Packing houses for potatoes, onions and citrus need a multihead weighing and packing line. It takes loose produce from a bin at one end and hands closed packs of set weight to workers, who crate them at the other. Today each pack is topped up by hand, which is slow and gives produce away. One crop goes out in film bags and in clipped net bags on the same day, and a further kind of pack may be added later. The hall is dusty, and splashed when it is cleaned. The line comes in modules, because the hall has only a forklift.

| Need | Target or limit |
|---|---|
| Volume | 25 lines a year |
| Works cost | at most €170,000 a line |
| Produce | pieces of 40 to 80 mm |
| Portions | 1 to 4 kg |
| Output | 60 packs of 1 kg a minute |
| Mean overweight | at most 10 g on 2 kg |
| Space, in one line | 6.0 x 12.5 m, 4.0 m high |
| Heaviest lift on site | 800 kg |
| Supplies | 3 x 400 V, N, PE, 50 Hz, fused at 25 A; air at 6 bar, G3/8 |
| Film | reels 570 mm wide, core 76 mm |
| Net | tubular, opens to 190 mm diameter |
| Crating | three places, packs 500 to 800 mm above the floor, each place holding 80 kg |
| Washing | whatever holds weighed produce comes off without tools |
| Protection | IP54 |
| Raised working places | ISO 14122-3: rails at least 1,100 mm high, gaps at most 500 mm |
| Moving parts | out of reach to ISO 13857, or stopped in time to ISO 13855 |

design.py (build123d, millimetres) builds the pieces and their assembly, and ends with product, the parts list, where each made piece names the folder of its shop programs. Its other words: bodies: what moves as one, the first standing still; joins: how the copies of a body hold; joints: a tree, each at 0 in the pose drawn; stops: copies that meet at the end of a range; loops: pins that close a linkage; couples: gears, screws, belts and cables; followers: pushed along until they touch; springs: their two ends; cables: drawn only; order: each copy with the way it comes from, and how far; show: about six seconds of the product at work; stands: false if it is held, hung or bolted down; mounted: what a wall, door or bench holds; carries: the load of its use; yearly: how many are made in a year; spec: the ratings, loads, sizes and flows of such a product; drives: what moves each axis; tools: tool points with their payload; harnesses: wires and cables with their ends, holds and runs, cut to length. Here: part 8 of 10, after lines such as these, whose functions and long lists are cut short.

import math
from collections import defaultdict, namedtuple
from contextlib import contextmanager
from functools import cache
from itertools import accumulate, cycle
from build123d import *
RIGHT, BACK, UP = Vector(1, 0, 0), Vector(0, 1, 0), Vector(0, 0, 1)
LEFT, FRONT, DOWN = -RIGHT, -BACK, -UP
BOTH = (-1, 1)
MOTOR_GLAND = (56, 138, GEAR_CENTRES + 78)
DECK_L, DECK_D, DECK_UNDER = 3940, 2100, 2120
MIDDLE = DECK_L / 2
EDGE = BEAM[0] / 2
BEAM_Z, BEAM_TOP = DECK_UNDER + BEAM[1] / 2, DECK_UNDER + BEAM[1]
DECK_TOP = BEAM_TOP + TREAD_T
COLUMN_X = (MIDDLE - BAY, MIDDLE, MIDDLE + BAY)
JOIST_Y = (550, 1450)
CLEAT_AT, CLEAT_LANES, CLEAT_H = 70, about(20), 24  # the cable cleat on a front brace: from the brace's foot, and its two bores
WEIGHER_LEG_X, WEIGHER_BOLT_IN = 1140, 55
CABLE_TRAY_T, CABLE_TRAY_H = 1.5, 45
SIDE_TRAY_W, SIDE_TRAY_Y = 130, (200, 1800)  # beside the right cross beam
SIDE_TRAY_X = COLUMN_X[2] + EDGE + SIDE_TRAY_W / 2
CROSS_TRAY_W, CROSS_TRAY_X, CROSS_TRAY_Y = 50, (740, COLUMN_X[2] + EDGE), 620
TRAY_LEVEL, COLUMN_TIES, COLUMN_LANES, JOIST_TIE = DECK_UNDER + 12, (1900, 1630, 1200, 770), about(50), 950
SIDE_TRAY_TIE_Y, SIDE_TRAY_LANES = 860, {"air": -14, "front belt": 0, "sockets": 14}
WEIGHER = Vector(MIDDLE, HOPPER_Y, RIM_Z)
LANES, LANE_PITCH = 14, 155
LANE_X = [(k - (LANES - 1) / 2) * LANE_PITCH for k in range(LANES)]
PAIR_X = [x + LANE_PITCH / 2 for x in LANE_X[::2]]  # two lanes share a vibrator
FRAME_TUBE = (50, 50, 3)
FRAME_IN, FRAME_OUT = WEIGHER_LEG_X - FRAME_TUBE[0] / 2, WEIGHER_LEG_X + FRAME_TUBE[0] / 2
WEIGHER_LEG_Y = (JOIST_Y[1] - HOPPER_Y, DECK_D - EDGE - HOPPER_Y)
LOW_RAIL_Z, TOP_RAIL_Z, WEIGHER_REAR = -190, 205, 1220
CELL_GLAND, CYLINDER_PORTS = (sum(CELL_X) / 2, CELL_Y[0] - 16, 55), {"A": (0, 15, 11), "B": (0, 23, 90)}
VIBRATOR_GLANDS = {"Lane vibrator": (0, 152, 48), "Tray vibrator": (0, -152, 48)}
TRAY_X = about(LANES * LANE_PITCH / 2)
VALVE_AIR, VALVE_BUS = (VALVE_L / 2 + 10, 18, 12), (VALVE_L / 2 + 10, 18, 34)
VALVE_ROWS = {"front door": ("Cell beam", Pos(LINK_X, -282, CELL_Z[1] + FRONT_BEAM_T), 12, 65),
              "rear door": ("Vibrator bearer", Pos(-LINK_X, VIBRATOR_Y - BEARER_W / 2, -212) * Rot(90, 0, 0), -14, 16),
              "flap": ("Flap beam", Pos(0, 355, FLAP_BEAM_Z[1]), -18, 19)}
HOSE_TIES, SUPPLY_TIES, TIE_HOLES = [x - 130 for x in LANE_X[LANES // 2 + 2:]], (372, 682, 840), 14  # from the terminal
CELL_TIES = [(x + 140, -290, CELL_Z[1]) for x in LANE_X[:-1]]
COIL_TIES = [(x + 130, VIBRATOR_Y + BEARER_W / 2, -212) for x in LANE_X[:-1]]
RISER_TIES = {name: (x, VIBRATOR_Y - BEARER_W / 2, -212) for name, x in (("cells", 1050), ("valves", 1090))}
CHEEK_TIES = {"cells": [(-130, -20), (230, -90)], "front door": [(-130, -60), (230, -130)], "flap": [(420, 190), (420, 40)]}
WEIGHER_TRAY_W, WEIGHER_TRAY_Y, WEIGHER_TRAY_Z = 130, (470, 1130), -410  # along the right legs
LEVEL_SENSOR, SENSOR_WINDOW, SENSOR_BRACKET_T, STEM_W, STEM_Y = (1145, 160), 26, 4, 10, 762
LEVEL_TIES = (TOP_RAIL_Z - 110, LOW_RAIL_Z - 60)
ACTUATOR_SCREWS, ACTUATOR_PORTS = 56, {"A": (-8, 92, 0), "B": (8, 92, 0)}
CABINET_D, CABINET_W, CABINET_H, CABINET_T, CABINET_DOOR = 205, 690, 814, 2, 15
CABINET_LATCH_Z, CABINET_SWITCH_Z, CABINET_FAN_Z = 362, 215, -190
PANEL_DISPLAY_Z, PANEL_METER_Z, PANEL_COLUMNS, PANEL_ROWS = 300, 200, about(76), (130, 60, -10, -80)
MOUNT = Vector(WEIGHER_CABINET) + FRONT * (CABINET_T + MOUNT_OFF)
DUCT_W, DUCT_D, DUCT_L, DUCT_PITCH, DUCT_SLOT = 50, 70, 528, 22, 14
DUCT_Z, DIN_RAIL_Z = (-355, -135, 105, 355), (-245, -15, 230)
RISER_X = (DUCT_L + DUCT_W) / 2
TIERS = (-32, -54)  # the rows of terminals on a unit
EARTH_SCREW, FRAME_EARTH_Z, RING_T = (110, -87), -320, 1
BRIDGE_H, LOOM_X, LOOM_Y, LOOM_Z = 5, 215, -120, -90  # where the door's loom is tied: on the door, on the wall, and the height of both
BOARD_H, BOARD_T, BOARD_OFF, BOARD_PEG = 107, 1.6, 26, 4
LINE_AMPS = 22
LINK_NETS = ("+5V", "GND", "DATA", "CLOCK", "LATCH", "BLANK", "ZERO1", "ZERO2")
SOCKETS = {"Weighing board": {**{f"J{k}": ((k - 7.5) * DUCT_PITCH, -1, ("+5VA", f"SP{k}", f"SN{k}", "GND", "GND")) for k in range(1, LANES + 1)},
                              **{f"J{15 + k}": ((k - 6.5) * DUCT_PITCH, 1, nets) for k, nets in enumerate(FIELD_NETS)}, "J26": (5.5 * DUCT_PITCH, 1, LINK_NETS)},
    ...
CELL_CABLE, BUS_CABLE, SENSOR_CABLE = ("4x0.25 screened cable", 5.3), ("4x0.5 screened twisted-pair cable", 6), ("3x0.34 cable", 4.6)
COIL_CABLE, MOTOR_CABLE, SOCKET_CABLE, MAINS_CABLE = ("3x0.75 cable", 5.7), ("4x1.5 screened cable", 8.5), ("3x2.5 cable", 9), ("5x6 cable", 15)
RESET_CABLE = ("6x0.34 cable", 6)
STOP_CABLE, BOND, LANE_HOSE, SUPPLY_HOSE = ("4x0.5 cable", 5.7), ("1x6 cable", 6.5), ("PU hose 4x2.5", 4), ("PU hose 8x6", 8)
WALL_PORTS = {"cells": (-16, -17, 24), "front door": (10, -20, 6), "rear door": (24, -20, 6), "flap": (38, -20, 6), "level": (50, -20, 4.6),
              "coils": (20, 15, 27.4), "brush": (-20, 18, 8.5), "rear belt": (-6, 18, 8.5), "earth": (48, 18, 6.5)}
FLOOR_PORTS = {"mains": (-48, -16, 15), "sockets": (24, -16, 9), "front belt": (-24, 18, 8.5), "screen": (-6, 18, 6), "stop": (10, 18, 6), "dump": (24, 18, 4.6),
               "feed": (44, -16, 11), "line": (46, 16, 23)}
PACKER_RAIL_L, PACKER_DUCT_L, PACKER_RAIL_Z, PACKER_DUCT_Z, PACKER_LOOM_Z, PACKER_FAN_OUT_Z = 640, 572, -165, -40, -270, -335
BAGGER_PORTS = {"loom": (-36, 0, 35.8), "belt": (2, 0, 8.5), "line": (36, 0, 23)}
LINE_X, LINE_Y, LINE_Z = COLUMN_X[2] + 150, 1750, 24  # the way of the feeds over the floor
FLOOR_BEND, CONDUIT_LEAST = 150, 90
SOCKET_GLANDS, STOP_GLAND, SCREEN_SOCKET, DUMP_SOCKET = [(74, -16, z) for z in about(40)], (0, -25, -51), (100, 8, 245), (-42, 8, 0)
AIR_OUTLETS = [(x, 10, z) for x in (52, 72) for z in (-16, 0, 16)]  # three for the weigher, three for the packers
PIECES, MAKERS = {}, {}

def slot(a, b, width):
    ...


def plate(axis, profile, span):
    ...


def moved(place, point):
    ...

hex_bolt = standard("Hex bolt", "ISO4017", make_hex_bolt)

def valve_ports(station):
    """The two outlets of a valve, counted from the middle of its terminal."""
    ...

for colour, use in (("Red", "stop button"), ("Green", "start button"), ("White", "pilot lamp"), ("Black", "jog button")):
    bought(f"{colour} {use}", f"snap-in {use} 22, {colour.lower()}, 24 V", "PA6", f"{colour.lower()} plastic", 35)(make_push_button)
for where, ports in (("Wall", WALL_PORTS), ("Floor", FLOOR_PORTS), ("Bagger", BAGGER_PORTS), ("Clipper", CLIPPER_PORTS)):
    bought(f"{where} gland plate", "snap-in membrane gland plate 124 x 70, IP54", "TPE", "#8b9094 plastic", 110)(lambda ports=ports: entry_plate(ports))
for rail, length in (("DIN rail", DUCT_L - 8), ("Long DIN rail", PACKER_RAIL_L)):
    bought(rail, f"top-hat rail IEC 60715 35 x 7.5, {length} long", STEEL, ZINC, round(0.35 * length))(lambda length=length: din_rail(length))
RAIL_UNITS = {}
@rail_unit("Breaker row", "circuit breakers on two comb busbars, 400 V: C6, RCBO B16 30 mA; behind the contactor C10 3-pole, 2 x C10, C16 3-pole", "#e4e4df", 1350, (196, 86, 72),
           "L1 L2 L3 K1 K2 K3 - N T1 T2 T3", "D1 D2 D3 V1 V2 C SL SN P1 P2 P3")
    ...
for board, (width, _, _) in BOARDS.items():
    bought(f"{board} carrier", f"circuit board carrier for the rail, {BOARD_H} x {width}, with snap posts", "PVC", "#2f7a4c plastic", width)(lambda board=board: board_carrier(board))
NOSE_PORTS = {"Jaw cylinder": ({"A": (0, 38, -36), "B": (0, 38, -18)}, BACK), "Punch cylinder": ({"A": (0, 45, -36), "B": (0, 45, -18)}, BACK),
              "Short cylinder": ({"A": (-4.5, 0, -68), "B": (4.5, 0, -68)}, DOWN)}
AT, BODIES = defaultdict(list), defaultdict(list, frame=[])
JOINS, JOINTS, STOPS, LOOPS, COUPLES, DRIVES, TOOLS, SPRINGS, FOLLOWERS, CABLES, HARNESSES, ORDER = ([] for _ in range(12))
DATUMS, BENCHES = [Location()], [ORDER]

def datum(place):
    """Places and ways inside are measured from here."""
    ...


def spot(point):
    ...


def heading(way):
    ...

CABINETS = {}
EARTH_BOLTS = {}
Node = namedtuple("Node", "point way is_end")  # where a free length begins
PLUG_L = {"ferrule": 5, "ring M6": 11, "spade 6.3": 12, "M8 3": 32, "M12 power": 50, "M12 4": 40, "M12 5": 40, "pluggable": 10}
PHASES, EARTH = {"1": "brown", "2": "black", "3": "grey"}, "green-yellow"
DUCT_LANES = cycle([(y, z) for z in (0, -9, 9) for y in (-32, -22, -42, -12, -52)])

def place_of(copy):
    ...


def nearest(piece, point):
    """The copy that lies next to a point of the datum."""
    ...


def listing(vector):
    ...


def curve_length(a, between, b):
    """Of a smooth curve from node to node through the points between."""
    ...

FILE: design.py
@cache
def duct_rooms():
    return {f"{piece}-{k}": (place * MAKERS[piece]()).bounding_box() for piece in AT if piece.endswith((" duct", "cable tray")) for k, place in enumerate(AT[piece], 1)}


def duct_of(corners):
    """The duct or tray that holds most of a way, if one does."""
    points = [p + (q - p).normalized() * step for p, q in zip(corners, corners[1:]) for step in range(0, int((q - p).length), 10)]
    for copy, room in duct_rooms().items():
        if sum(all(low < v < high for low, v, high in zip(room.min, point, room.max)) for point in points) > 0.55 * len(points):
            return copy


class Harness:
    """Ends lie in the frame of their copy; holds and the points of runs in that of the datum.

    The looms go into the cabinet's ducts first, and each unit is connected as it is snapped onto its rail."""

    def __init__(self, name, after="Riser duct-2"):
        self.nodes, self.entry = {}, {"name": name, "after": after, "ends": {}, "holds": {}, "runs": [], "wires": [], "cables": []}
        HARNESSES.append(self.entry)

    def begin_on_weigher(self, after):
        """Is laid while the weigher is built; what lies beyond its frame is fitted later."""
        for name, node in self.nodes.items():
            if node.point.X > MIDDLE + FRAME_OUT:
                self.entry["ends" if node.is_end else "holds"][name]["after"] = self.entry["after"]
        self.entry["after"] = after

    def end(self, name, copy, by, at, out, row=None, pins=None, **more):
        place = place_of(copy)
        at, out, row = moved(place, at), *(way and moved(place, way) - place.position for way in (out, row))
        more |= {"row": listing(row)} if row else {}
        more |= {"pins": {pin: listing(moved(place, point)) for pin, point in pins.items()}} if pins else {}
        self.entry["ends"][name] = {"on": copy, "by": by, "at": listing(at), "out": listing(out), **more}
        self.nodes[name] = Node(at + out * PLUG_L.get(by, 0), out, True)
        return name

    def loose_end(self, name, by, at, way):
        self.entry["ends"][name] = {"by": by, "at": spot(at), "along" if by == "strip" else "out": heading(way)}
        self.nodes[name] = Node(Vector(spot(at)), Vector(heading(way)), by != "strip")
        return name

    def ports(self, name, copy, by, pins, out):
        return self.end(name, copy, by, sum(map(Vector, pins.values()), Vector()) / len(pins), out, pins=pins)

    def terminals(self, name, copy, pins):
        points = {pin: RAIL_UNITS[copy.rpartition("-")[0]][pin] for pin in pins.split()}
        out = UP * math.copysign(1, points[pins.split()[0]][2])
        return self.ports(name, copy, "fitting" if copy.startswith("Valve") and out.Z < 0 else "ferrule", points, out)

    def plug(self, board, reference):
        x, edge, _ = SOCKETS[board][reference]
        self.entry["ends"][reference] = {"board": f"{board}-1", "ref": reference, "fitted_in_place": True, "keyed": "coding pins"}
        self.nodes[reference] = Node(moved(AT[board][0], (x, edge * (BOARD_H / 2 + PLUG_L["pluggable"]), 5)), UP * edge, True)
        return reference

    def hold(self, name, at, way, **how):
        """tie: the copy that a cable tie goes through or round; by: the copy that grips; neither: a loose breakout."""
        self.entry["holds"][name] = {**how, "at": spot(at), "along": heading(way)}
        self.nodes[name] = Node(Vector(spot(at)), Vector(heading(way)), False)
        return name

    def gland(self, port):
        plate, (x, z, _) = ("Wall gland plate-1", WALL_PORTS[port]) if port in WALL_PORTS else ("Floor gland plate-1", FLOOR_PORTS[port])
        with datum(DATUMS[-1].inverse() * place_of(plate)):
            return self.hold(f"{port} gland", (x, 0, z), BACK, by=plate)

    def packer_gland(self, packer, port):
        plate, (x, z, _) = CABINETS[packer].copies["glands"], BAGGER_PORTS[port]
        with datum(DATUMS[-1].inverse() * place_of(plate)):
            return self.hold(f"{packer} gland", (x, 0, z), BACK, by=plate)

    def gear(self, packer, piece, pins):
        """Terminals or ports of a unit on a packer's rail."""
        return self.terminals(f"{packer} {piece.split()[-1].lower()} {pins.split()[0]}", CABINETS[packer].copies[piece], pins)

    def where(self, name):
        return moved(DATUMS[-1].inverse(), self.nodes[name].point)

    def run(self, a, *way, slack=0, **more):
        """Hangs free from a, through points, to the last of way."""
        *points, b = [step if isinstance(step, str) else spot(step) for step in way]
        length = curve_length(self.nodes[a], list(map(Vector, points)), self.nodes[b])
        self.entry["runs"].append({"via": [a, math.ceil(length + slack), *points, b], **more})

    def bow(self, a, *way, **more):
        """A stiff cable is led round corners in bows."""
        *corners, b = way
        points = [self.where(a), *map(Vector, corners), self.where(b)]
        eased = [q + (n - q).normalized() * min(60, 0.45 * (n - q).length) for p, q, r in zip(points, points[1:], points[2:]) for n in (p, r)]
        length = sum((q - p).length for p, q in zip(points[:1] + eased, eased + points[-1:]))
        self.entry["runs"].append({"via": [a, math.ceil(length + 12), *map(spot, eased), b], **more})

    def floor(self, a, *way, cover):
        """Over the floor: straight lengths of conduit, and spiral wrap round the bends between them."""
        *corners, b = way
        points, stations, covers = [self.where(a), *map(Vector, corners), self.where(b)], [a], {}
        for k, (p, q) in enumerate(zip(points, points[1:])):
            onward, first, last = (q - p).normalized(), FLOOR_BEND * (k > 0), (q - p).length - FLOOR_BEND * (k < len(corners))
            if last - first > CONDUIT_LEAST and max(spot(p)[2], spot(q)[2]) < LINE_Z + 1:
                if k > 0:
                    stations.append(self.hold(f"conduit end {len(self.nodes)}", p + onward * first, onward))
                covers[stations[-1]] = cover
                if k < len(corners):
                    stations.append(self.hold(f"conduit end {len(self.nodes)}", p + onward * last, onward))
        for start, end in zip(stations, [*stations[1:], b]):
            length = round(curve_length(self.nodes[start], [], self.nodes[end]) + 0.1, 1)
            self.entry["runs"].append({"via": [start, length, end], "cover": covers.get(start, "spiral")})

    def lay(self, *way, **more):
        """Is dressed round corners."""
        via = [step if isinstance(step, str) else spot(step) for step in way]
        inside = duct_of([self.nodes[step].point if isinstance(step, str) else Vector(step) for step in via])
        self.entry["runs"].append({"via": via, "dressed": True, **({"in": inside} if inside else {}), **more})

    def duct(self, a, b, stiff=False, **more):
        """Through the ducts of the mounting plate, from a terminal or a gland to a terminal."""
        def way_in(name):
            point, out, _ = self.nodes[name]
            x, y, z = point - MOUNT
            row = min(DUCT_Z, key=lambda row: abs(row - z - 50 * out.Z))
            slot = max(-11, min(11, round(x / DUCT_PITCH))) * DUCT_PITCH
            dodge = [(x, y, z + 8 * out.Z), (slot, y, row - (DUCT_W / 2 + 8) * out.Z)] if abs(slot - x) > 3 else []
            return row, [*dodge, (slot if dodge else x, y, row + lift)]

        depth, lift = next(DUCT_LANES)
        with datum(DATUMS[-1].inverse() * Pos(MOUNT)):
            if self.nodes[a].is_end:
                (start, first), (row, last) = way_in(a), way_in(b)
                x = math.copysign(RISER_X, first[-1][0] + last[-1][0]) + lift
                first += [(x, depth, z + lift) for z in (start, row)] * (start != row)
                if first[-1] == last[-1]:  # straight across a duct: a bight lies in it
                    u, y, _ = first.pop()
                    rise = 18 * self.nodes[a].way.Z
                    last[-1:] = [(u, y, row + rise), (u + DUCT_PITCH, y, row), (u, y, row - rise)]
            else:
                lift = 14 * self.nodes[b].way.Z
                (u, y, z), (row, last) = self.where(a), way_in(b)
                x, rise, depth = math.copysign(RISER_X + 8, u), math.copysign(1, row - z), last[-1][1]
                first = [(x, y, z)] if u < 0 else [(u, y, z + 40), (x, y, z + 130)]
                first += [(x, y, first[-1][2] + 100 * rise), (x, depth, row + lift - 75 * rise)] * (abs(row - first[-1][2]) > 250) + [(x, depth, row + lift)]
            (self.bow if stiff else self.lay)(a, *first, *last[::-1], b, **more)

    def cable(self, kind, a, b, cores):
        self.entry["cables"].append({"kind": kind[0], "d": kind[1], "from": a, "to": b, "cores": [[net, str(p), str(q), *rest] for net, p, q, *rest in cores]})

    def hose(self, kind, colour, net, a, b):
        self.cable((f"{kind[0]} {colour}", kind[1]), a[0], b[0], [(net, a[1], b[1], colour)])

    def wires(self, a, b, mm2, amps, cores):
        self.entry["wires"] += [[net, f"{a}.{p}", f"{b}.{q}", f"{mm2} mm2 {colour}", amps * (colour != EARTH)] for net, p, q, colour in cores]

    def link(self, a, b, mm2, amps, cores, **more):
        self.duct(a, b, **more)
        self.wires(a, b, mm2, amps, cores)


def bundle(*kinds):
    """The radius of a bundle."""
    return 0.6 * math.hypot(*(d for _, d in kinds)) if len(kinds) > 1 else kinds[0][1] / 2


def three(net, a, b):
    return [(net + k, a + k, b + k, colour) for k, colour in PHASES.items()]


def stop_cable(harness, relay, button, pins, buttons_pins="123456"):
    """Two channels, out and back, from an input of the safety relay; two more cores for a reset button."""
    cores = [(pin, pin, k, colour, 0.05) for pin, k, colour in zip(pins.split(), buttons_pins, ("brown", "white", "black", "blue", "grey", "pink"))]
    harness.cable(STOP_CABLE if len(cores) == 4 else RESET_CABLE, relay, button, cores)


def stop_input(number):
    return " ".join(f"S{number}{k}" for k in "1234")


# The way of a pair of hoses from its cylinder to the trunk, and to the valves beside it: (toward the valves, y, z)
HOSE_WAYS = {"front door": ([(4, -318, 62), (16, -323, 100), (62, -305, 128)], [(0, -318, 62), (0, -323, 100), (0, -318, 150), (30, -300, 200)]),
             "rear door": ([(0, 376, -32), (10, 392, -70), (40, 380, -170), (85, 394, -220)], [(0, 376, -32), (5, 390, -75), (20, 320, -160)]),
             "flap": ([(10, 278, 370), (55, 315, 392)], [(5, 285, 400), (25, 325, 445)])}
TRUNK_WAYS = {"front door": [(100, 6, 90), (180, 12, 45)], "rear door": [(100, -7, 90), (180, -14, 45)], "flap": [(75, -22, 78), (120, -48, 54), (175, -46, 32), (225, -22, 16)]}  # from the terminal


def pipe_lanes():
    """Green drives a cylinder out, yellow in. The two lanes on either side of a terminal go straight to it, the others along a trunk."""
    for number, (row, (beam, place, ties_y, _)) in enumerate(VALVE_ROWS.items(), 1):
        for s, side in zip(BOTH, ("left", "right")):
            hoses, diverter = Harness(f"{row.capitalize()} hoses, {side}"), row == "rear door"
            stations = range(1, LANES // 2 + 1 + diverter)
            trunk = valves = hoses.ports("valves", f"Valve terminal-{number}", "fitting", {f"{k}{port}": p for k in stations for port, p in valve_ports(s * k).items()}, UP)
            for k in stations:
                lane, tied = LANES // 2 + s * k + (s < 0), k > 2
                if k > LANES // 2:
                    end = hoses.ports("diverter", f"Rotary actuator-{1 + (s > 0)}", "fitting", ACTUATOR_PORTS, BACK)
                    (_, y, z), (u, v, w) = hoses.where(trunk), hoses.where(end)
                    joist = hoses.hold("joist", (MIDDLE + s * (EDGE + JOIST_TIE), JOIST_Y[1] - EDGE - bundle(LANE_HOSE, LANE_HOSE), BEAM_Z), UP, tie=f"Joist-{3 + (s > 0)}")
                    hoses.run(trunk, (MIDDLE + s * (JOIST_TIE + 45), y + 5, z - 90), joist)
                    hoses.run(joist, (MIDDLE + s * (JOIST_TIE + 90), v + 290, w + 10), (u, v + 90, w), end)
                else:
                    cylinder = f"Flap cylinder-{lane}" if row == "flap" else f"Door cylinder-{2 * lane + number - 2}"
                    end = hoses.end(f"lane {lane}", cylinder, "fitting", Vector(CYLINDER_PORTS["A"]) + BACK * 4, DOWN, pins=CYLINDER_PORTS)
                    if tied:
                        with datum(Pos(WEIGHER) * place):
                            tie = hoses.hold(f"tie {lane}", (s * HOSE_TIES[k - 3], ties_y, bundle(*[LANE_HOSE] * 2 * len(stations[k - 1:]))), RIGHT, tie=f"{beam}-1")
                            hoses.run(trunk, *[(s * x, y, z) for x, y, z in TRUNK_WAYS[row]] * (trunk == valves), tie, cover="ties")
                        trunk = tie
                    with datum(Pos(WEIGHER)):
                        hoses.run(end, *[(hoses.where(end).X - s * x, y, z) for x, y, z in HOSE_WAYS[row][not tied]], trunk, slack=8)
                for port, colour in (("A", "green"), ("B", "yellow")):
                    hoses.hose(LANE_HOSE, colour, f"{row} {side} {k}{port}", (valves, f"{k}{port}"), (end, port))


def cheek_ties(harness, row, *kinds):
    way = UP if row == "flap" else BACK
    ties = [harness.hold(f"{row} cheek {k}", (FRAME_OUT - bundle(*kinds), *p), way, tie="Weigher cheek-2") for k, p in enumerate(CHEEK_TIES[row], 1)]
    harness.run(*ties, cover="ties")
    return ties


def along_weigher_tray(harness, start, points, x, end, stiff=False, **more):
    """Over the floor of the tray at x, and out to the cabinet."""
    _, y, z = harness.where(end)
    floor = WEIGHER_TRAY_Z + 16
    (harness.bow if stiff else harness.lay)(start, *points, (x, points[-1][1] if points else harness.where(start).Y, floor), (x, y, z), end, **more)


def wire_cells():
    cells, trunk, all_cells = Harness("Load cells"), None, [CELL_CABLE] * LANES
    with datum(Pos(WEIGHER)):
        cheek, gland = cheek_ties(cells, "cells", *all_cells), cells.gland("cells")
        for lane, x in enumerate(LANE_X, 1):
            cell = cells.end(f"cell {lane}", f"Load cell-{lane}", "lead", CELL_GLAND, FRONT)
            if lane < LANES:
                tied = {} if lane == LANES // 2 else {"tie": "Cell beam-1"}  # the valves stand over the middle
                tie, round_corner = cells.hold(f"tie {lane}", Vector(CELL_TIES[lane - 1]) + DOWN * bundle(*all_cells[:lane]), RIGHT, **tied), []
            else:
                tie, round_corner = cheek[0], [(FRAME_OUT - 40, -270, 50)]
            cells.run(cell, (x + 52, -320, 66), *round_corner, tie)
            if trunk:
                cells.run(trunk, *round_corner, tie, **{"cover": "ties"} if lane > 4 else {})
            trunk = tie
        riser = cells.hold("riser", Vector(RISER_TIES["cells"]) + FRONT * bundle(*all_cells), UP, tie="Vibrator bearer-1")
        cells.run(cheek[1], (1085, 365, -120), riser, cover="ties")
        along_weigher_tray(cells, riser, [], RISER_TIES["cells"][0], gland, cover="ties")
    fan_out(cells, gland, "Weighing board", 1, [f"cell {lane}" for lane in range(1, LANES + 1)], CELL_CABLE, ("red", "green", "white", "black"), [0.02] * LANES)
    cells.begin_on_weigher(f"@hopper {LANES}")


def fan_out(harness, gland, board, row, ends, kind, colours, amps):
    """From the wall to the row of sockets over a duct."""
    with datum(Pos(MOUNT)):
        (_, y, z), x = harness.where(gland), -RISER_X
        rise = math.copysign(1, DUCT_Z[row] - z)
        fork = harness.hold("fork", (x, 14 - DUCT_D, DUCT_Z[row] - 38 * rise), UP)
        harness.run(gland, (x - 14, y + 4, z + 16 * rise), fork, cover="ties")
        for k, (end, load) in enumerate(zip(ends, amps)):
            plug, level = harness.plug(board, f"J{k + 1}"), DUCT_Z[row] + 5 * rise * (k % 2)
            u, v, _ = harness.where(plug)
            harness.lay(fork, (x, 14 - DUCT_D, level), (u, v, level), plug)
            harness.cable(kind, plug, end, [(net, pin, pin, colour, load * (colour != EARTH)) for pin, (net, colour) in enumerate(zip(SOCKETS[board][plug][2], colours), 1)])


def wire_coils():
    coils, trunk, trays = Harness("Vibrators"), None, {LANE_X.index(x) + 1: number for number, x in enumerate(TRAY_X, 1)}
    with datum(Pos(WEIGHER)):
        for lane, x in enumerate(LANE_X, 1):
            if lane < LANES:
                size = bundle(*[COIL_CABLE] * (lane + sum(first <= lane for first in trays)))
                tie = coils.hold(f"tie {lane}", Vector(COIL_TIES[lane - 1]) + BACK * size, RIGHT, tie="Vibrator bearer-1")
            else:
                tie = coils.hold("drop", (x + 60, 730, -290), UP)
            pair = (lane - 1) // 2
            leads = [coils.end(f"lane {lane}", f"Lane vibrator-{pair + 1}", "lead", Vector(VIBRATOR_GLANDS["Lane vibrator"]) + RIGHT * (x - PAIR_X[pair]), BACK)]
            if lane in trays:
                leads.append(coils.end(f"tray {trays[lane]}", f"Tray vibrator-{trays[lane]}", "lead", VIBRATOR_GLANDS["Tray vibrator"], FRONT))
            for lead in leads:
                coils.run(lead, (coils.where(lead).X + 25, 740, -155), tie)
            if trunk:
                coils.run(trunk, tie, **{"cover": "ties"} if lane > 4 else {})
            trunk = tie
        gland = coils.gland("coils")
        along_weigher_tray(coils, trunk, [], coils.where(trunk).X, gland, cover="ties")
    fan_out(coils, gland, "Vibrator board", 0, ["tray 1", *(f"lane {lane}" for lane in range(1, LANES + 1)), "tray 2"], COIL_CABLE, ("brown", "blue", EARTH), [2.5, *[0.6] * LANES, 2.5])


def bus_cable(harness, plug, end, amps):
    """M12 A-coded: 2 is plus, 3 minus, 4 and 5 the pair."""
    nets = SOCKETS["Weighing board"][plug][2]
    harness.cable(BUS_CABLE, plug, end, [(net, pin, pin + 1, colour, amps if pin < 3 else 0.05) for pin, (net, colour) in enumerate(zip(nets, ("red", "black", "white", "blue")), 1)])


def down_column(harness, lane, *kinds):
    """Ties on the right face of the station's column, from the top, and the corners from the side tray to the first."""
    x, y = COLUMN_X[2] + EDGE + bundle(*kinds), EDGE + COLUMN_LANES[lane]
    ties = [harness.hold(f"column {k}", (x, y, z), UP, tie="Cable column-1") for k, z in enumerate(COLUMN_TIES[:2], 1)]
    harness.run(*ties)
    return ties, [(x + 20, SIDE_TRAY_Y[0] - 25, TRAY_LEVEL), (x + 10, y, COLUMN_TIES[0] + 110), (x, y, COLUMN_TIES[0] + 30)]


def tray_tie(harness, lane, *kinds):
    return harness.hold("tray", (SIDE_TRAY_X + SIDE_TRAY_LANES[lane], SIDE_TRAY_TIE_Y, DECK_UNDER + CABLE_TRAY_T + bundle(*kinds)), BACK, tie="Side cable tray-1")


def wire_valves():
    """Each terminal's bus cable from the cabinet, and its air from the service unit."""
    supply, size = Harness("Valve supplies"), bundle(BUS_CABLE, SUPPLY_HOSE)
    air = supply.ports("air", "Air service unit-1", "fitting", dict(zip("123", AIR_OUTLETS)), BACK)
    with datum(Pos(WEIGHER)):
        x, y, z = Vector(RISER_TIES["valves"]) + FRONT * bundle(*[BUS_CABLE, SUPPLY_HOSE] * 2)
        riser, fork = supply.hold("riser", (x, y, z), UP, tie="Vibrator bearer-1"), supply.hold("fork", (x - 10, y - 5, z - 90), UP)
        spread = supply.hold("spread", (FRAME_IN + 10, *list(supply.where(supply.gland("rear door")))[1:]), RIGHT)
        supply.run(riser, fork)
        along_weigher_tray(supply, fork, [], x - 10, spread)
        for number, (row, (beam, place, _, ties_y)) in enumerate(VALVE_ROWS.items(), 1):
            terminal, gland, plug = f"Valve terminal-{number}", supply.gland(row), supply.plug("Weighing board", f"J{14 + number}")
            inlet, socket = supply.end(f"{row} air", terminal, "fitting", VALVE_AIR, RIGHT), supply.end(f"{row} bus", terminal, "M12 5", VALVE_BUS, RIGHT)
            with datum(place):
                ties = [supply.hold(f"{row} tie {k}", (u, ties_y, size), RIGHT, tie=f"{beam}-1") for k, u in enumerate(SUPPLY_TIES, 1)]
            for a, b in ((inlet, ties[0]), (socket, ties[0]), *zip(ties, ties[1:]), (spread, gland)):
                supply.run(a, b)
            if row == "rear door":
                supply.run(ties[-1], (x - 90, y - 30, z + 5), fork)
            else:
                cheek = cheek_ties(supply, row, BUS_CABLE, SUPPLY_HOSE)
                over, down = ([(1050, 385, 362), (1140, 415, 300)], (1115, 405, -100)) if row == "flap" else ([(1050, -215, 125), (1115, -235, 90), (1145, -210, -15)], (1115, 365, -140))
                supply.run(ties[-1], *over, cheek[0])
                supply.run(cheek[1], down, riser)
            supply.duct(gland, plug)
            bus_cable(supply, plug, socket, 0.7)
            supply.hose(SUPPLY_HOSE, "blue", "air", (air, number), (inlet, 1))
    (x, y, _), (u, v, w) = supply.where(fork), supply.where(air)
    ties, corners = down_column(supply, 1, *[SUPPLY_HOSE] * 3)
    lane, under, tray = SIDE_TRAY_X + SIDE_TRAY_LANES["air"], DECK_UNDER - 45, tray_tie(supply, "air", *[SUPPLY_HOSE] * 3)
    supply.bow(fork, (x, y, under), (lane, y, under), (lane, y - 100, under), (lane, y - 190, TRAY_LEVEL + 10), tray)
    supply.lay(tray, *corners, ties[0])
    supply.run(ties[1], (u - 15, v + 75, w + 80), air)
    supply.begin_on_weigher(EARTH_BOLTS["frame"])


def to_floor_plate(harness, x, end):
    """The corners from the side tray's lane at x to a hold over the deck's opening."""
    u, y, _ = harness.where(end)
    return (x, y, TRAY_LEVEL), (u, y, TRAY_LEVEL), end


def along_deck_trays(harness, start, corners, lane, kind):
    """From the last of corners, in the cross tray, up into the side tray and on to the cabinet's floor."""
    x, (_, y, floor), tie = SIDE_TRAY_X + SIDE_TRAY_LANES[lane], corners[-1], tray_tie(harness, lane, kind)
    harness.lay(start, *corners, (x, y, floor), (x, y + 90, floor), (x, y + 180, TRAY_LEVEL), tie)
    harness.lay(tie, *to_floor_plate(harness, x, f"{lane} gland"))


def stem_ties(harness, kind):
    y = STEM_Y - STEM_W / 2 - bundle(kind)
    ties = [harness.hold(f"stem {k}", (FRAME_IN - SENSOR_BRACKET_T, y, z), UP, tie="Sensor bracket-1") for k, z in enumerate((TOP_RAIL_Z - 90, LOW_RAIL_Z + 80), 1)]
    harness.run(*ties)
    return ties


def motor_cable(harness, name, source, motor):
    harness.cable(MOTOR_CABLE, source, motor, [*((f"{name} {pin}", pin, k, colour, 0.8) for pin, (k, colour) in zip("UVW", PHASES.items())), ("PE", "E", 4, EARTH)])


def wire_motors():
    floor = DECK_UNDER - CABLE_TRAY_H + 8
    for number, (name, unit) in enumerate((("front belt", "Fast gearmotor-1"), ("rear belt", "Fast gearmotor-2"), ("brush", "Slow gearmotor-1")), 1):
        lead = Harness(f"{name.capitalize()} motor")
        motor, gland, inverter = lead.end("motor", unit, "lead", MOTOR_GLAND, RIGHT), lead.gland(name), lead.terminals("inverter", f"Inverter-{number}", "U V W E")
        if name == "front belt":
            (x, y, z), lane = lead.where(motor), CROSS_TRAY_Y + 8
            along_deck_trays(lead, motor, [(x, y - 60, z), (x, y - 60, DECK_TOP + 50), (x, lane, DECK_TOP + 50), (x, lane, floor)], name, MOTOR_CABLE)
        else:
            with datum(Pos(WEIGHER)):
                x, y, z = lead.where(motor)
                if name == "brush":  # a bow takes up the brush's lift
                    ties = stem_ties(lead, MOTOR_CABLE)
                    x, v, _ = lead.where(ties[0])
                    lead.run(motor, (x + 60, y + 5, z - 20), (x + 100, v - 15, z - 150), (x - 5, v, TOP_RAIL_Z + 50), ties[0], slack=10)
                    along_weigher_tray(lead, ties[1], [], x - 10, gland, stiff=True)
                else:
                    along_weigher_tray(lead, motor, [(x, y + 180, z)], FRAME_IN - 20, gland, stiff=True)
        lead.duct(gland, inverter, stiff=True)
        motor_cable(lead, name, inverter, motor)
    lead.begin_on_weigher("@brush")


def wire_frame():
    """The level sensor, and the earth of the weigher's frame."""
    level, bond = Harness("Level sensor"), Harness("Frame earth")
    sensor, plug = level.end("sensor", "Level sensor-1", "lead", (12, 0, 0), RIGHT), level.plug("Weighing board", "J20")
    ring, terminal = bond.end("frame", EARTH_BOLTS["frame"], "ring M6", (0, 0, -RING_T), LEFT, UP), bond.terminals("terminal", "Terminal strip-1", "e3")
    with datum(Pos(WEIGHER)):
        x, u, y = FRAME_IN - SENSOR_BRACKET_T, WEIGHER_LEG_X, WEIGHER_LEG_Y[1] + FRAME_TUBE[0] / 2 + bundle(SENSOR_CABLE)
        ties = [level.hold(f"leg {k}", (u, y, z), UP, tie="Weigher leg-4") for k, z in enumerate(LEVEL_TIES, 1)]
        level.run(sensor, ties[0])
        level.run(*ties)
        along_weigher_tray(level, ties[1], [(v, y + 8, WEIGHER_TRAY_Z + 65) for v in (u, x - 20)], x - 20, level.gland("level"))
        gland = bond.gland("earth")
        bond.run(ring, (x, bond.where(gland).Y + 50, FRAME_EARTH_Z - 20), gland)
    level.duct("level gland", plug)
    level.cable(SENSOR_CABLE, plug, sensor, [("+24V", 1, 1, "brown", 0.05), ("GND", 2, 2, "blue", 0.05), ("LEVEL", 3, 3, "black", 0.01)])
    level.begin_on_weigher("Level sensor-1")
    bond.duct(gland, terminal)
    bond.cable(BOND, terminal, ring, [("PE", "e3", 1, EARTH)])


def stripped(harness, port, pins):
    """A cable's jacket ends over the floor plate, and its cores go on in front of the duct to the terminal strip."""
    gland, terminals = harness.gland(port), harness.terminals("terminals", "Terminal strip-1", pins)
    (x, y, z), (u, v, w) = harness.where(gland), harness.where(terminals)
    strip = harness.loose_end("jacket", "strip", (x, y, z + 50), UP)
    harness.run(gland, strip)
    harness.lay(strip, (x, y, w - 30), (u, v, w - 30), terminals)
    return gland, strip, terminals


def up_brace(harness, number, lane):
    """From a gland of a socket box through the cleat on the brace above it. Gives the box's end, the cleat, and the corners from there into the cross tray."""
    box, cleat = harness.end(f"box {number}", f"Socket box-{number}", "lead", SOCKET_GLANDS[1 - lane], RIGHT), f"Cable cleat-{number}"
    x, y, z = moved(place_of(cleat), (CLEAT_LANES[lane], 0, CLEAT_H))
    grip, (u, _, w), floor = harness.hold(f"cleat {number}", (x, y, z), UP, by=cleat), harness.where(box), DECK_UNDER - CABLE_TRAY_H + 8
    harness.run(box, (u - BOTH[number - 1] * (90 - 20 * lane), y + 8, w + 110), grip)
    return box, grip, [(x, y, z + 160), (x, CROSS_TRAY_Y - 250, floor), (x, CROSS_TRAY_Y - 8, floor)]


def wire_station():
    """The screen, the stop button and the dump valve; the sockets; the mains."""
    station, kinds = Harness("Station"), (BUS_CABLE, RESET_CABLE, SENSOR_CABLE)
    ties, corners = down_column(station, 0, *kinds)
    ends = {"screen": (station.end("screen", "Touch screen-1", "M12 5", SCREEN_SOCKET, BACK), station.plug("Weighing board", "J18"), [(-5, 60, 30)]),
            "stop": (station.end("stop", "Stop box-1", "lead", STOP_GLAND, DOWN), station.terminals("relay", "Safety relay-1", f"{stop_input(1)} R1 R2"), [(0, 40, -40), (15, 75, 20), (15, 70, 400)]),
            "dump": (station.end("dump", "Air service unit-1", "M12 4", DUMP_SOCKET, BACK), station.plug("Weighing board", "J21"), [(0, 35, 40)])}
    spread = station.hold("spread", station.where(station.gland("stop")) + DOWN * 100, UP)
    station.lay(ties[0], *corners[::-1], *to_floor_plate(station, corners[0][0], spread))
    for port, (unit, inside, way) in ends.items():
        station.run(unit, *[station.where(unit) + Vector(step) for step in way], ties[1])
        station.run(spread, station.gland(port))
        station.duct(f"{port} gland", inside)
    bus_cable(station, "J18", "screen", 1.1)
    stop_cable(station, "relay", "stop", f"{stop_input(1)} R1 R2")
    station.cable(SENSOR_CABLE, "J21", "dump", [("+24S", 1, 4, "black", 0.1), ("DUMP", 2, 3, "blue", 0.1)])

    sockets = Harness("Sockets")
    _, strip, terminals = stripped(sockets, "sockets", "e8 p1 p2")
    box, grip, (above, *_) = up_brace(sockets, 2, 1)
    x, y, z = SIDE_TRAY_X + SIDE_TRAY_LANES["sockets"], 2 * EDGE + 30, above[2] + 70  # behind the column, over its second brace
    sockets.lay(grip, above, (above[0], y, z), (x - 60, y, z + 50), (x, SIDE_TRAY_Y[0] - 25, TRAY_LEVEL), *to_floor_plate(sockets, x, "sockets gland"))
    cores = [("SL", 1, "p1", "brown"), ("SN", 2, "p2", "blue"), ("PE", 3, "e8", EARTH)]
    sockets.wires(strip, terminals, 2.5, 16, cores)
    onward = Harness("Left sockets")
    (left, first, rise), (right, last, fall) = (up_brace(onward, number, 0) for number in (1, 2))
    onward.lay(first, *rise, *fall[::-1], last)
    for harness, a, b in ((sockets, box, strip), (onward, left, right)):
        harness.cable(SOCKET_CABLE, a, b, [(net, k, k, colour, 16 * (colour != EARTH)) for net, k, _, colour in cores])

    mains = Harness("Mains")
    gland, strip, terminals = stripped(mains, "mains", "l1 l2 l3 n1 e1")
    (u, v, _), x, y = mains.where(gland), COLUMN_X[2] + EDGE + bundle(MAINS_CABLE), DECK_D - EDGE + COLUMN_LANES[0]
    ties = [mains.hold(f"column {k}", (x, y, z), UP, tie="Cable column-2") for k, z in enumerate(COLUMN_TIES, 1)]
    site = mains.loose_end("site", "open", (x + 60, y + 200, bundle(MAINS_CABLE)), FRONT)
    mains.run(gland, (u - 60, v + 30, DECK_UNDER + 10), (x + 50, y - 30, DECK_UNDER - 60), ties[0])
    for a, b in zip(ties, ties[1:]):
        mains.run(a, b)
    mains.run(ties[-1], (x + 50, y + 40, 150), site)
    cores = [*three("L", "", "l"), ("N", 4, "n1", "blue"), ("PE", 5, "e1", EARTH)]
    mains.cable(MAINS_CABLE, site, strip, [(net, k, k, colour, LINE_AMPS * (colour != EARTH)) for net, k, _, colour in cores])
    mains.wires(strip, terminals, 6, LINE_AMPS, cores)


def cross_hinge(loom, name, fork):
    """From a fork before the ducts, in a loop beside the hinge, to the two sides of the main switch, the fan and the door's earth."""
    inside, panel, copies, _ = CABINETS[name]
    tab = loom.end("earth", copies["Earth tab"], "spade 6.3", (-6, 8.4, 0), LEFT)
    into, out = (loom.ports(side, copies["Main switch"], "ferrule", {k: (14 * (int(k) - 2), 42, 22.7 * s) for k in PHASES}, UP * s) for side, s in (("switch in", 1), ("switch out", -1)))
    fan = loom.ports("fan", copies["Filter fan"], "ferrule", {pin: (-88.5 * panel, 30, 60 + 7 * k) for k, pin in enumerate(("L", "N", "PE"))}, LEFT * panel)
    on_wall, on_door = ({"by": "glue", "on": copies[piece]} for piece in ("wall", "door"))
    mounts = [{"tie": f"Tie bridge-{k}"} for k in (1, 2)] if name == "weigher" else (on_wall, on_door)
    with datum(DATUMS[-1].inverse() * inside):
        h, off, face = -panel, BRIDGE_H * (name == "weigher") + 12, 2 * CABINET_T - CABINET_D - CABINET_DOOR
        wall, x, y = h * (CABINET_W / 2 - CABINET_T - off), h * LOOM_X, face + 7
        fixed, moving = loom.hold("wall", (wall, LOOM_Y, LOOM_Z), UP, **mounts[0]), loom.hold("door", (x, face + off, LOOM_Z), UP, **mounts[1])
        loom.run(fork, (wall - 28 * h, LOOM_Y + 16, 0), fixed, cover="sleeve")
        loom.run(fixed, (wall - 12 * h, LOOM_Y - 8, -240), (x + 10 * h, face + 28, -240), moving, cover=f"conduit {20 if name == 'weigher' else 16}", slack=30)
        bases = [loom.hold("base 1", (x, y, 100), UP, **on_door), loom.hold("base 2", (100 * h, y, CABINET_SWITCH_Z), RIGHT, **on_door)]
        loom.run(moving, bases[0], cover="sleeve")
        loom.lay(bases[0], (x, y, CABINET_SWITCH_Z), bases[1], cover="sleeve")
        for end, rise in ((into, 35), (out, -35)):
            u, v, z = loom.where(end)
            loom.lay(bases[1], (70 * h, y, CABINET_SWITCH_Z), (50 * h, v, z + rise), (u, v, z + rise), end)
        loom.lay(moving, (x, face + off, 0), tab)
        u, v, z = loom.where(fan)
        loom.lay(moving, (x, face + off, -55), (u + 50 * h, face + off, -55), (u + 25 * h, v, z), fan)
    return into, out, fan, tab


def wire_door():
    loom = Harness("Cabinet door", "@weigher cabinet door")
    strip, breakers = loom.terminals("terminals", "Terminal strip-1", "L1 L2 L3 E1 N2 E2"), loom.terminals("breakers", "Breaker row-1", "L1 L2 L3")
    live, pins = loom.terminals("supply", nearest("Power supply", MOUNT), "L"), stop_input(2).split()
    relay = loom.terminals("relay", nearest("Safety relay", MOUNT), stop_input(2))
    with datum(Pos(MOUNT)):
        fork = loom.hold("fork", (RISER_X, -45, 60), UP)
        for end, row in ((strip, 1), (breakers, 3), (live, 1), (relay, 1)):
            x, y, _ = loom.where(end)
            x, riser = round(x / DUCT_PITCH) * DUCT_PITCH, [(RISER_X, -14, DUCT_Z[row]), (RISER_X, -14, 100)] * (row < 3)
            loom.lay(end, (x, y, DUCT_Z[row]), *riser, (RISER_X, -45, max(100, DUCT_Z[row])), fork)
    into, out, fan, tab = cross_hinge(loom, "weigher", fork)
    button = loom.ports("button", CABINETS["weigher"].copies["Emergency stop"], "ferrule", {pin: (0, 25 + 5 * k, -11) for k, pin in enumerate(pins)}, DOWN)
    with datum(Pos(MOUNT)):
        (x, y, z), (_, v, _) = loom.where("base 1"), loom.where(button)
        loom.lay("base 1", (x, y, z + 30), (x, v, z + 70), button)
    loom.wires(relay, button, 0.5, 0.05, [(pin, pin, pin, "violet 600 V") for pin in pins])
    loom.wires(strip, into, 6, LINE_AMPS, three("L", "L", ""))
    loom.wires(out, breakers, 6, LINE_AMPS, three("T", "", "L"))
    loom.wires(live, fan, 0.75, 0.1, [("C", "L", "L", "brown")])
    loom.wires(strip, fan, 0.75, 0.1, [("N", "N2", "N", "blue"), ("PE", "E2", "PE", EARTH)])
    loom.wires(strip, tab, 6, 0, [("PE", "E1", 1, EARTH)])


def wire_switchgear():
    """Any of the six stop buttons drops the safety relay until it is reset at the station. With it go the valves' 24 V, the line's air,
    and the contactor ahead of the breakers of inverters, vibrators, packers and tables."""
    strip, breakers, supply, relay, contactor = (nearest(piece, MOUNT) for piece in ("Terminal strip", "Breaker row", "Power supply", "Safety relay", "Contactor"))

    def jumper(name, a, b, mm2, amps, cores):
        wiring = Harness(name)
        wiring.link(*(wiring.terminals(end, copy, " ".join(core[k] for core in cores)) for k, (end, copy) in enumerate((("from", a), ("to", b)), 1)), mm2, amps, cores)

    jumper("Breakers' neutral", strip, breakers, 2.5, 16, [("N", "N1", "N", "blue")])
    jumper("Sockets' feed", breakers, strip, 2.5, 16, [("SL", "SL", "P1", "brown"), ("SN", "SN", "P2", "blue")])
    jumper("Packers' feed", breakers, strip, 2.5, 12, [(f"P{k}", f"P{k}", f"P{int(k) + 3}", colour) for k, colour in PHASES.items()])
    jumper("Contactor's feed", breakers, contactor, 6, LINE_AMPS, three("T", "T", "L"))
    jumper("Switched busbar", contactor, breakers, 6, LINE_AMPS, three("K", "T", "K"))
    jumper("Supply's feed", breakers, supply, 1.5, 1.3, [("C", "C", "L", "brown")])
    jumper("Supply's return", strip, supply, 1.5, 1.2, [("N", "N3", "N", "blue"), ("PE", "E3", "PE", EARTH)])
    jumper("Earth of the 24 V", strip, supply, 1.5, 0, [("PE>GND", "E6", "M1", EARTH)])
    jumper("Safety relay's supply", supply, relay, 0.75, 0.1, [("FEED", "P2", "A1", "red"), ("GND", "M2", "A2", "white")])
    jumper("Coil's feed", supply, relay, 0.75, 0.2, [("FEED", "P2", "23", "red")])
    jumper("Coil", relay, contactor, 0.75, 0.2, [("HOLD", "24", "A1", "red")])
    jumper("Coil's return", contactor, supply, 0.75, 0.2, [("GND", "A2", "M2", "white")])
    jumper("Mirror contact", relay, contactor, 0.75, 0.05, [("X1", "X1", "21", "violet"), ("X2", "X2", "22", "violet")])

    earth = Harness("Plate earth")
    terminal, ring = earth.terminals("terminal", strip, "E4"), earth.end("plate", EARTH_BOLTS["plate"], "ring M6", (0, 0, -RING_T), RIGHT, UP)
    with datum(Pos(MOUNT)):
        (x, y, _), slot, z = earth.where(terminal), 7 * DUCT_PITCH, EARTH_SCREW[1]
        earth.lay(terminal, (x, y, DUCT_Z[1]), (slot, y, DUCT_Z[1]), (slot, y, z), (slot - 10, -4, z), ring)
    earth.wires(terminal, ring, 6, 0, [("PE", "E4", 1, EARTH)])

    drives, modbus = Harness("Inverters' feed"), Harness("Inverters' bus")
    feeds = [drives.terminals(f"inverter {k}", f"Inverter-{k}", "L1 L2 L3 PE") for k in range(5, 0, -1)]
    drives.link(drives.terminals("breakers", breakers, "D1 D2 D3"), feeds[0], 1.5, 6, three("D", "D", "L"))
    drives.link(drives.terminals("earth", strip, "E5"), feeds[0], 1.5, 0, [("PE", "E5", "PE", EARTH)])
    for a, b in zip(feeds, feeds[1:]):
        drives.link(a, b, 1.5, 5, [*three("D", "L", "L"), ("PE", "PE", "PE", EARTH)])
    stations = [(modbus.plug("Weighing board", "J19"), "123"), *((modbus.terminals(f"inverter {k}", f"Inverter-{k}", "A B G"), "ABG") for k in range(1, 6))]
    for (a, first), (b, second) in zip(stations, stations[1:]):
        modbus.link(a, b, 0.25, 0.05, zip(SOCKETS["Weighing board"]["J19"][2], first, second, ("white", "blue", "black")), cover="twisted")

    coils = Harness("Vibrator board's feed")
    inlet = coils.plug("Vibrator board", "J17")
    coils.link(coils.terminals("breakers", breakers, "V1 V2"), inlet, 1.5, 6.7, [("V1", "V1", 1, "brown"), ("V2", "V2", 4, "black")])
    coils.link(coils.terminals("terminals", strip, "n4 e4"), inlet, 1.5, 9.5, [("N", "n4", 2, "blue"), ("PE", "e4", 3, EARTH)])

    control = Harness("Weighing board's supply")
    inlet = control.plug("Weighing board", "J25")
    control.link(control.terminals("supply", supply, "P1 M1"), inlet, 1, 3.1, [("FEED", "P1", 1, "red"), ("GND", "M1", 3, "white")])
    control.link(control.terminals("relay", relay, "13 14"), inlet, 1, 2, [("FEED", "13", 2, "red"), ("SAFE", "14", 4, "orange")])

    link = Harness("Link between the boards")
    colours = ("red", "black", "brown", "orange", "yellow", "green", "violet", "grey")
    link.link(link.plug("Weighing board", "J26"), link.plug("Vibrator board", "J18"), 0.25, 0.2, [(net, pin, pin, colour) for pin, (net, colour) in enumerate(zip(LINK_NETS, colours), 1)], cover="sleeve")


PACKERS = ("left bagger", "right bagger", "clipper")
BUS_CORES = {"P": ("+24V", "red"), "M": ("GND", "white"), "A": ("BUS_A", "green"), "B": ("BUS_B", "yellow")}
MAINS_CORES = [*((f"P{k}", colour) for k, colour in PHASES.items()), ("N", "blue"), ("PE", EARTH)]
LIGHT_GRID_LEADS = (("left grid", "U1 U2 U3", SENSOR_CABLE), ("right grid", "V1 V2 V3 V4", STOP_CABLE))
PANEL_DEPTHS = {"Display": 35, "Panel controller": 70}


def packer_harness(packer, name):
    return Harness(f"{packer.capitalize()}, {name}", CABINETS[packer].copies["Packer duct"])

def to_loom(harness, end, lift=0):
    """From a terminal on a packer's rail into the duct above it, or the tied loom below it."""
    x, y, z = harness.where(end)
    if z < PACKER_RAIL_Z:
        return [(x, y, PACKER_LOOM_Z + lift)]
    slot = round(x / DUCT_PITCH) * DUCT_PITCH
    return [(x, y, z + 8), (slot, y, PACKER_DUCT_Z - DUCT_W / 2 - 8)] * (abs(slot - x) > 3) + [(slot, y, PACKER_DUCT_Z + lift)]


def wire_packer_gear(packer):
    """The controller drops the contactor and the valves' air when a guard is opened. The stop button goes through it to the line's safety relay."""
    def jumper(name, a, b, mm2, amps, cores):
        wiring, (_, lift) = packer_harness(packer, name), next(DUCT_LANES)
        a, b = (wiring.gear(packer, piece, " ".join(core[k] for core in cores)) for k, piece in enumerate((a, b), 1))
        wiring.lay(a, *to_loom(wiring, a, lift), *to_loom(wiring, b, lift)[::-1], b)
        wiring.wires(a, b, mm2, amps, cores)

    def bus(name, a, port, b):
        jumper(name, a, b, 0.5, 0.4, [(net, pin + port, pin, colour) for pin, (net, colour) in BUS_CORES.items()])

    breakers, controller = "Packer breakers", "Packer controller"
    jumper("contactor's feed", breakers, "Contactor", 1.5, 5, three("D", "D", "L"))
    jumper("motor breaker's feed", "Contactor", breakers, 1.5, 0.8, three("K", "T", "M"))
    jumper("supply's feed", breakers, "Power supply", 1.5, 1.2, [("C", "C", "L", "brown"), ("N", "n1", "N", "blue"), ("PE", "e1", "PE", EARTH)])
    jumper("controller's supply", "Power supply", controller, 1.5, 8, [("FEED", "P1", "P1", "red"), ("GND", "M1", "M1", "white")])
    jumper("coil", controller, "Contactor", 0.75, 0.2, [("HOLD", "K1", "A1", "red"), ("GND", "K2", "A2", "white")])
    jumper("mirror contact", controller, "Contactor", 0.75, 0.05, [("X1", "X1", "21", "violet"), ("X2", "X2", "22", "violet")])
    if packer == "clipper":
        bus("valves' bus", controller, "3", "Valve block")
    else:
        bus("drive's bus", controller, "3", "Stepper drive")
        bus("valves' bus", "Stepper drive", "", "Valve block")
        bus("heaters' bus", controller, "4", "Heat controller")
        jumper("heaters' feed", "Contactor", "Heat controller", 1.5, 4, three("K", "T", "T"))
        jumper("heaters' return", breakers, "Heat controller", 1.5, 4, [("N", "n2", "N", "blue"), ("PE", "e2", "E", EARTH)])
        jumper("drive's feed", "Heat controller", "Stepper drive", 1.5, 2, [("K3", "T3", "L", "grey"), ("N", "N", "N", "blue"), ("PE", "E", "E", EARTH)])


def wire_packer_door(packer):
    loom, h = Harness(f"{packer.capitalize()}, door", f"@{packer} cabinet door"), -CABINETS[packer].panel
    breakers = loom.gear(packer, "Packer breakers", "S1 S2 S3 N E1 E2 L1 L2 L3")
    fork = loom.hold("fork", (h * 262, -80, 75), UP)
    x = h * 7 * DUCT_PITCH
    loom.lay(breakers, *to_loom(loom, breakers), (x, TIERS[0], PACKER_DUCT_Z), (x, TIERS[0], 110), (h * 262, -80, 110), fork)
    into, out, fan, tab = cross_hinge(loom, packer, fork)
    loom.wires(breakers, into, 2.5, 6, three("P", "S", ""))
    loom.wires(out, breakers, 2.5, 6, three("T", "", "L"))
    loom.wires(out, fan, 1.5, 0.1, [("T1", "1", "L", "brown")])
    loom.wires(breakers, fan, 1.5, 0.1, [("N", "N", "N", "blue"), ("PE", "E2", "PE", EARTH)])
    loom.wires(breakers, tab, 2.5, 0, [("PE", "E1", 1, EARTH)])


def wire_panel(packer):
    """A spine comes down behind the panel; supply and bus go from device to device."""
    _, panel, copies, devices = CABINETS[packer]
    loom = Harness(f"{packer.capitalize()}, panel", copies["Packer duct"])
    kinds = [copy.rpartition("-")[0].split()[-1] for row in devices.values() for copy in row]
    signals = {kind: pins[:kinds.count(kind)] for kind, pins in (("button", ["I1", "I2", "I3", "I4", "I5"]), ("lamp", ["Q1", "Q2"]), ("stop", ["S1 S2 S3 S4"]))}
    controller = loom.gear(packer, "Packer controller", " ".join([*sum(signals.values(), []), *BUS_CORES]))
    x, y, top, last = panel * 10 * DUCT_PITCH, CABINET_T - CABINET_D / 2, PANEL_DISPLAY_Z + 65, defaultdict(lambda: controller)
    spine = loom.hold("base", (x, -6, 150), UP, by="glue", on=copies["Cabinet shell"])
    loom.lay(controller, *to_loom(loom, controller), (x, TIERS[0], PACKER_DUCT_Z), (x, TIERS[0], 20), (x, -6, 90), spine)
    for z, row in devices.items():
        loom.lay(spine, *[(x, -6, top), (x, y, top)] * (spine == "base"), spine := loom.hold(f"row {z}", (x, y, z + 28), UP))
        for copy in row:
            piece = copy.rpartition("-")[0]
            kind = piece.split()[-1]
            pins = (signals[kind].pop(0) + {"button": " P", "lamp": " M", "stop": ""}[kind]).split() if kind in signals else list(BUS_CORES)
            end = loom.ports(copy.lower(), copy, "ferrule", {pin: (0, PANEL_DEPTHS.get(piece, 45), 5 * k - 2.5 * (len(pins) - 1)) for k, pin in enumerate(pins)}, BACK)
            loom.lay(spine, (x, y, z + 14), (x, loom.where(end).Y, z), end)
            for pin in pins:
                net, colour = BUS_CORES.get(pin, (pin, "violet"))
                loom.wires(last[pin], end, 0.5, 0.5, [(net, pin, pin, colour)])
                last[pin] = end


class FieldLoom(Harness):
    """Everything that goes from a packer's rail into its machine."""

    def __init__(self, packer):
        super().__init__(f"{packer.capitalize()}, loom", CABINETS[packer].copies["Packer duct"])
        self.packer, self.valves = packer, 0
        with self.in_cabinet():
            self.entrance = self.packer_gland(packer, "loom")
            x, y, _ = self.where(self.entrance)
            self.bow(self.entrance, (x, y, PACKER_FAN_OUT_Z), self.hold("fork", (x - 62, y, PACKER_FAN_OUT_Z), RIGHT))

    def in_cabinet(self):
        return datum(DATUMS[-1].inverse() * CABINETS[self.packer].inside)

    def source(self, piece, pins):
        with self.in_cabinet():
            end = self.gear(self.packer, piece, pins)
            x, y, _ = self.where(end)
            self.bow("fork", (x, y - 8, PACKER_FAN_OUT_Z + 20), end)
        return end

    def feed(self, piece, pins, kind, end, amps, colours, first=1):
        loads = [0 if colour == EARTH else amps if k < (4 if piece == "Stepper drive" else 2) else 0.01 for k, colour in enumerate(colours)]
        self.cable(kind, self.source(piece, pins), end, [("PE" if colour == EARTH else f"{end} {k}", pin, k, colour, load) for k, (pin, colour, load) in enumerate(zip(pins.split(), colours, loads), first)])

    def pipe(self, name, copy, ports, out):
        """A cylinder or actuator on the next valve."""
        self.valves += 1
        end, valve = self.ports(name, copy, "fitting", ports, out), self.source("Valve block", f"{self.valves}A {self.valves}B")
        for port, colour in (("A", "blue"), ("B", "black")):
            self.hose(SUPPLY_HOSE if copy.startswith(("Jaw", "Punch")) else LANE_HOSE, colour, f"{name} {port}", (valve, f"{self.valves}{port}"), (end, port))
        return end

    def cylinder(self, name, piece, point):
        return self.pipe(name, nearest(piece, point), *NOSE_PORTS[piece])
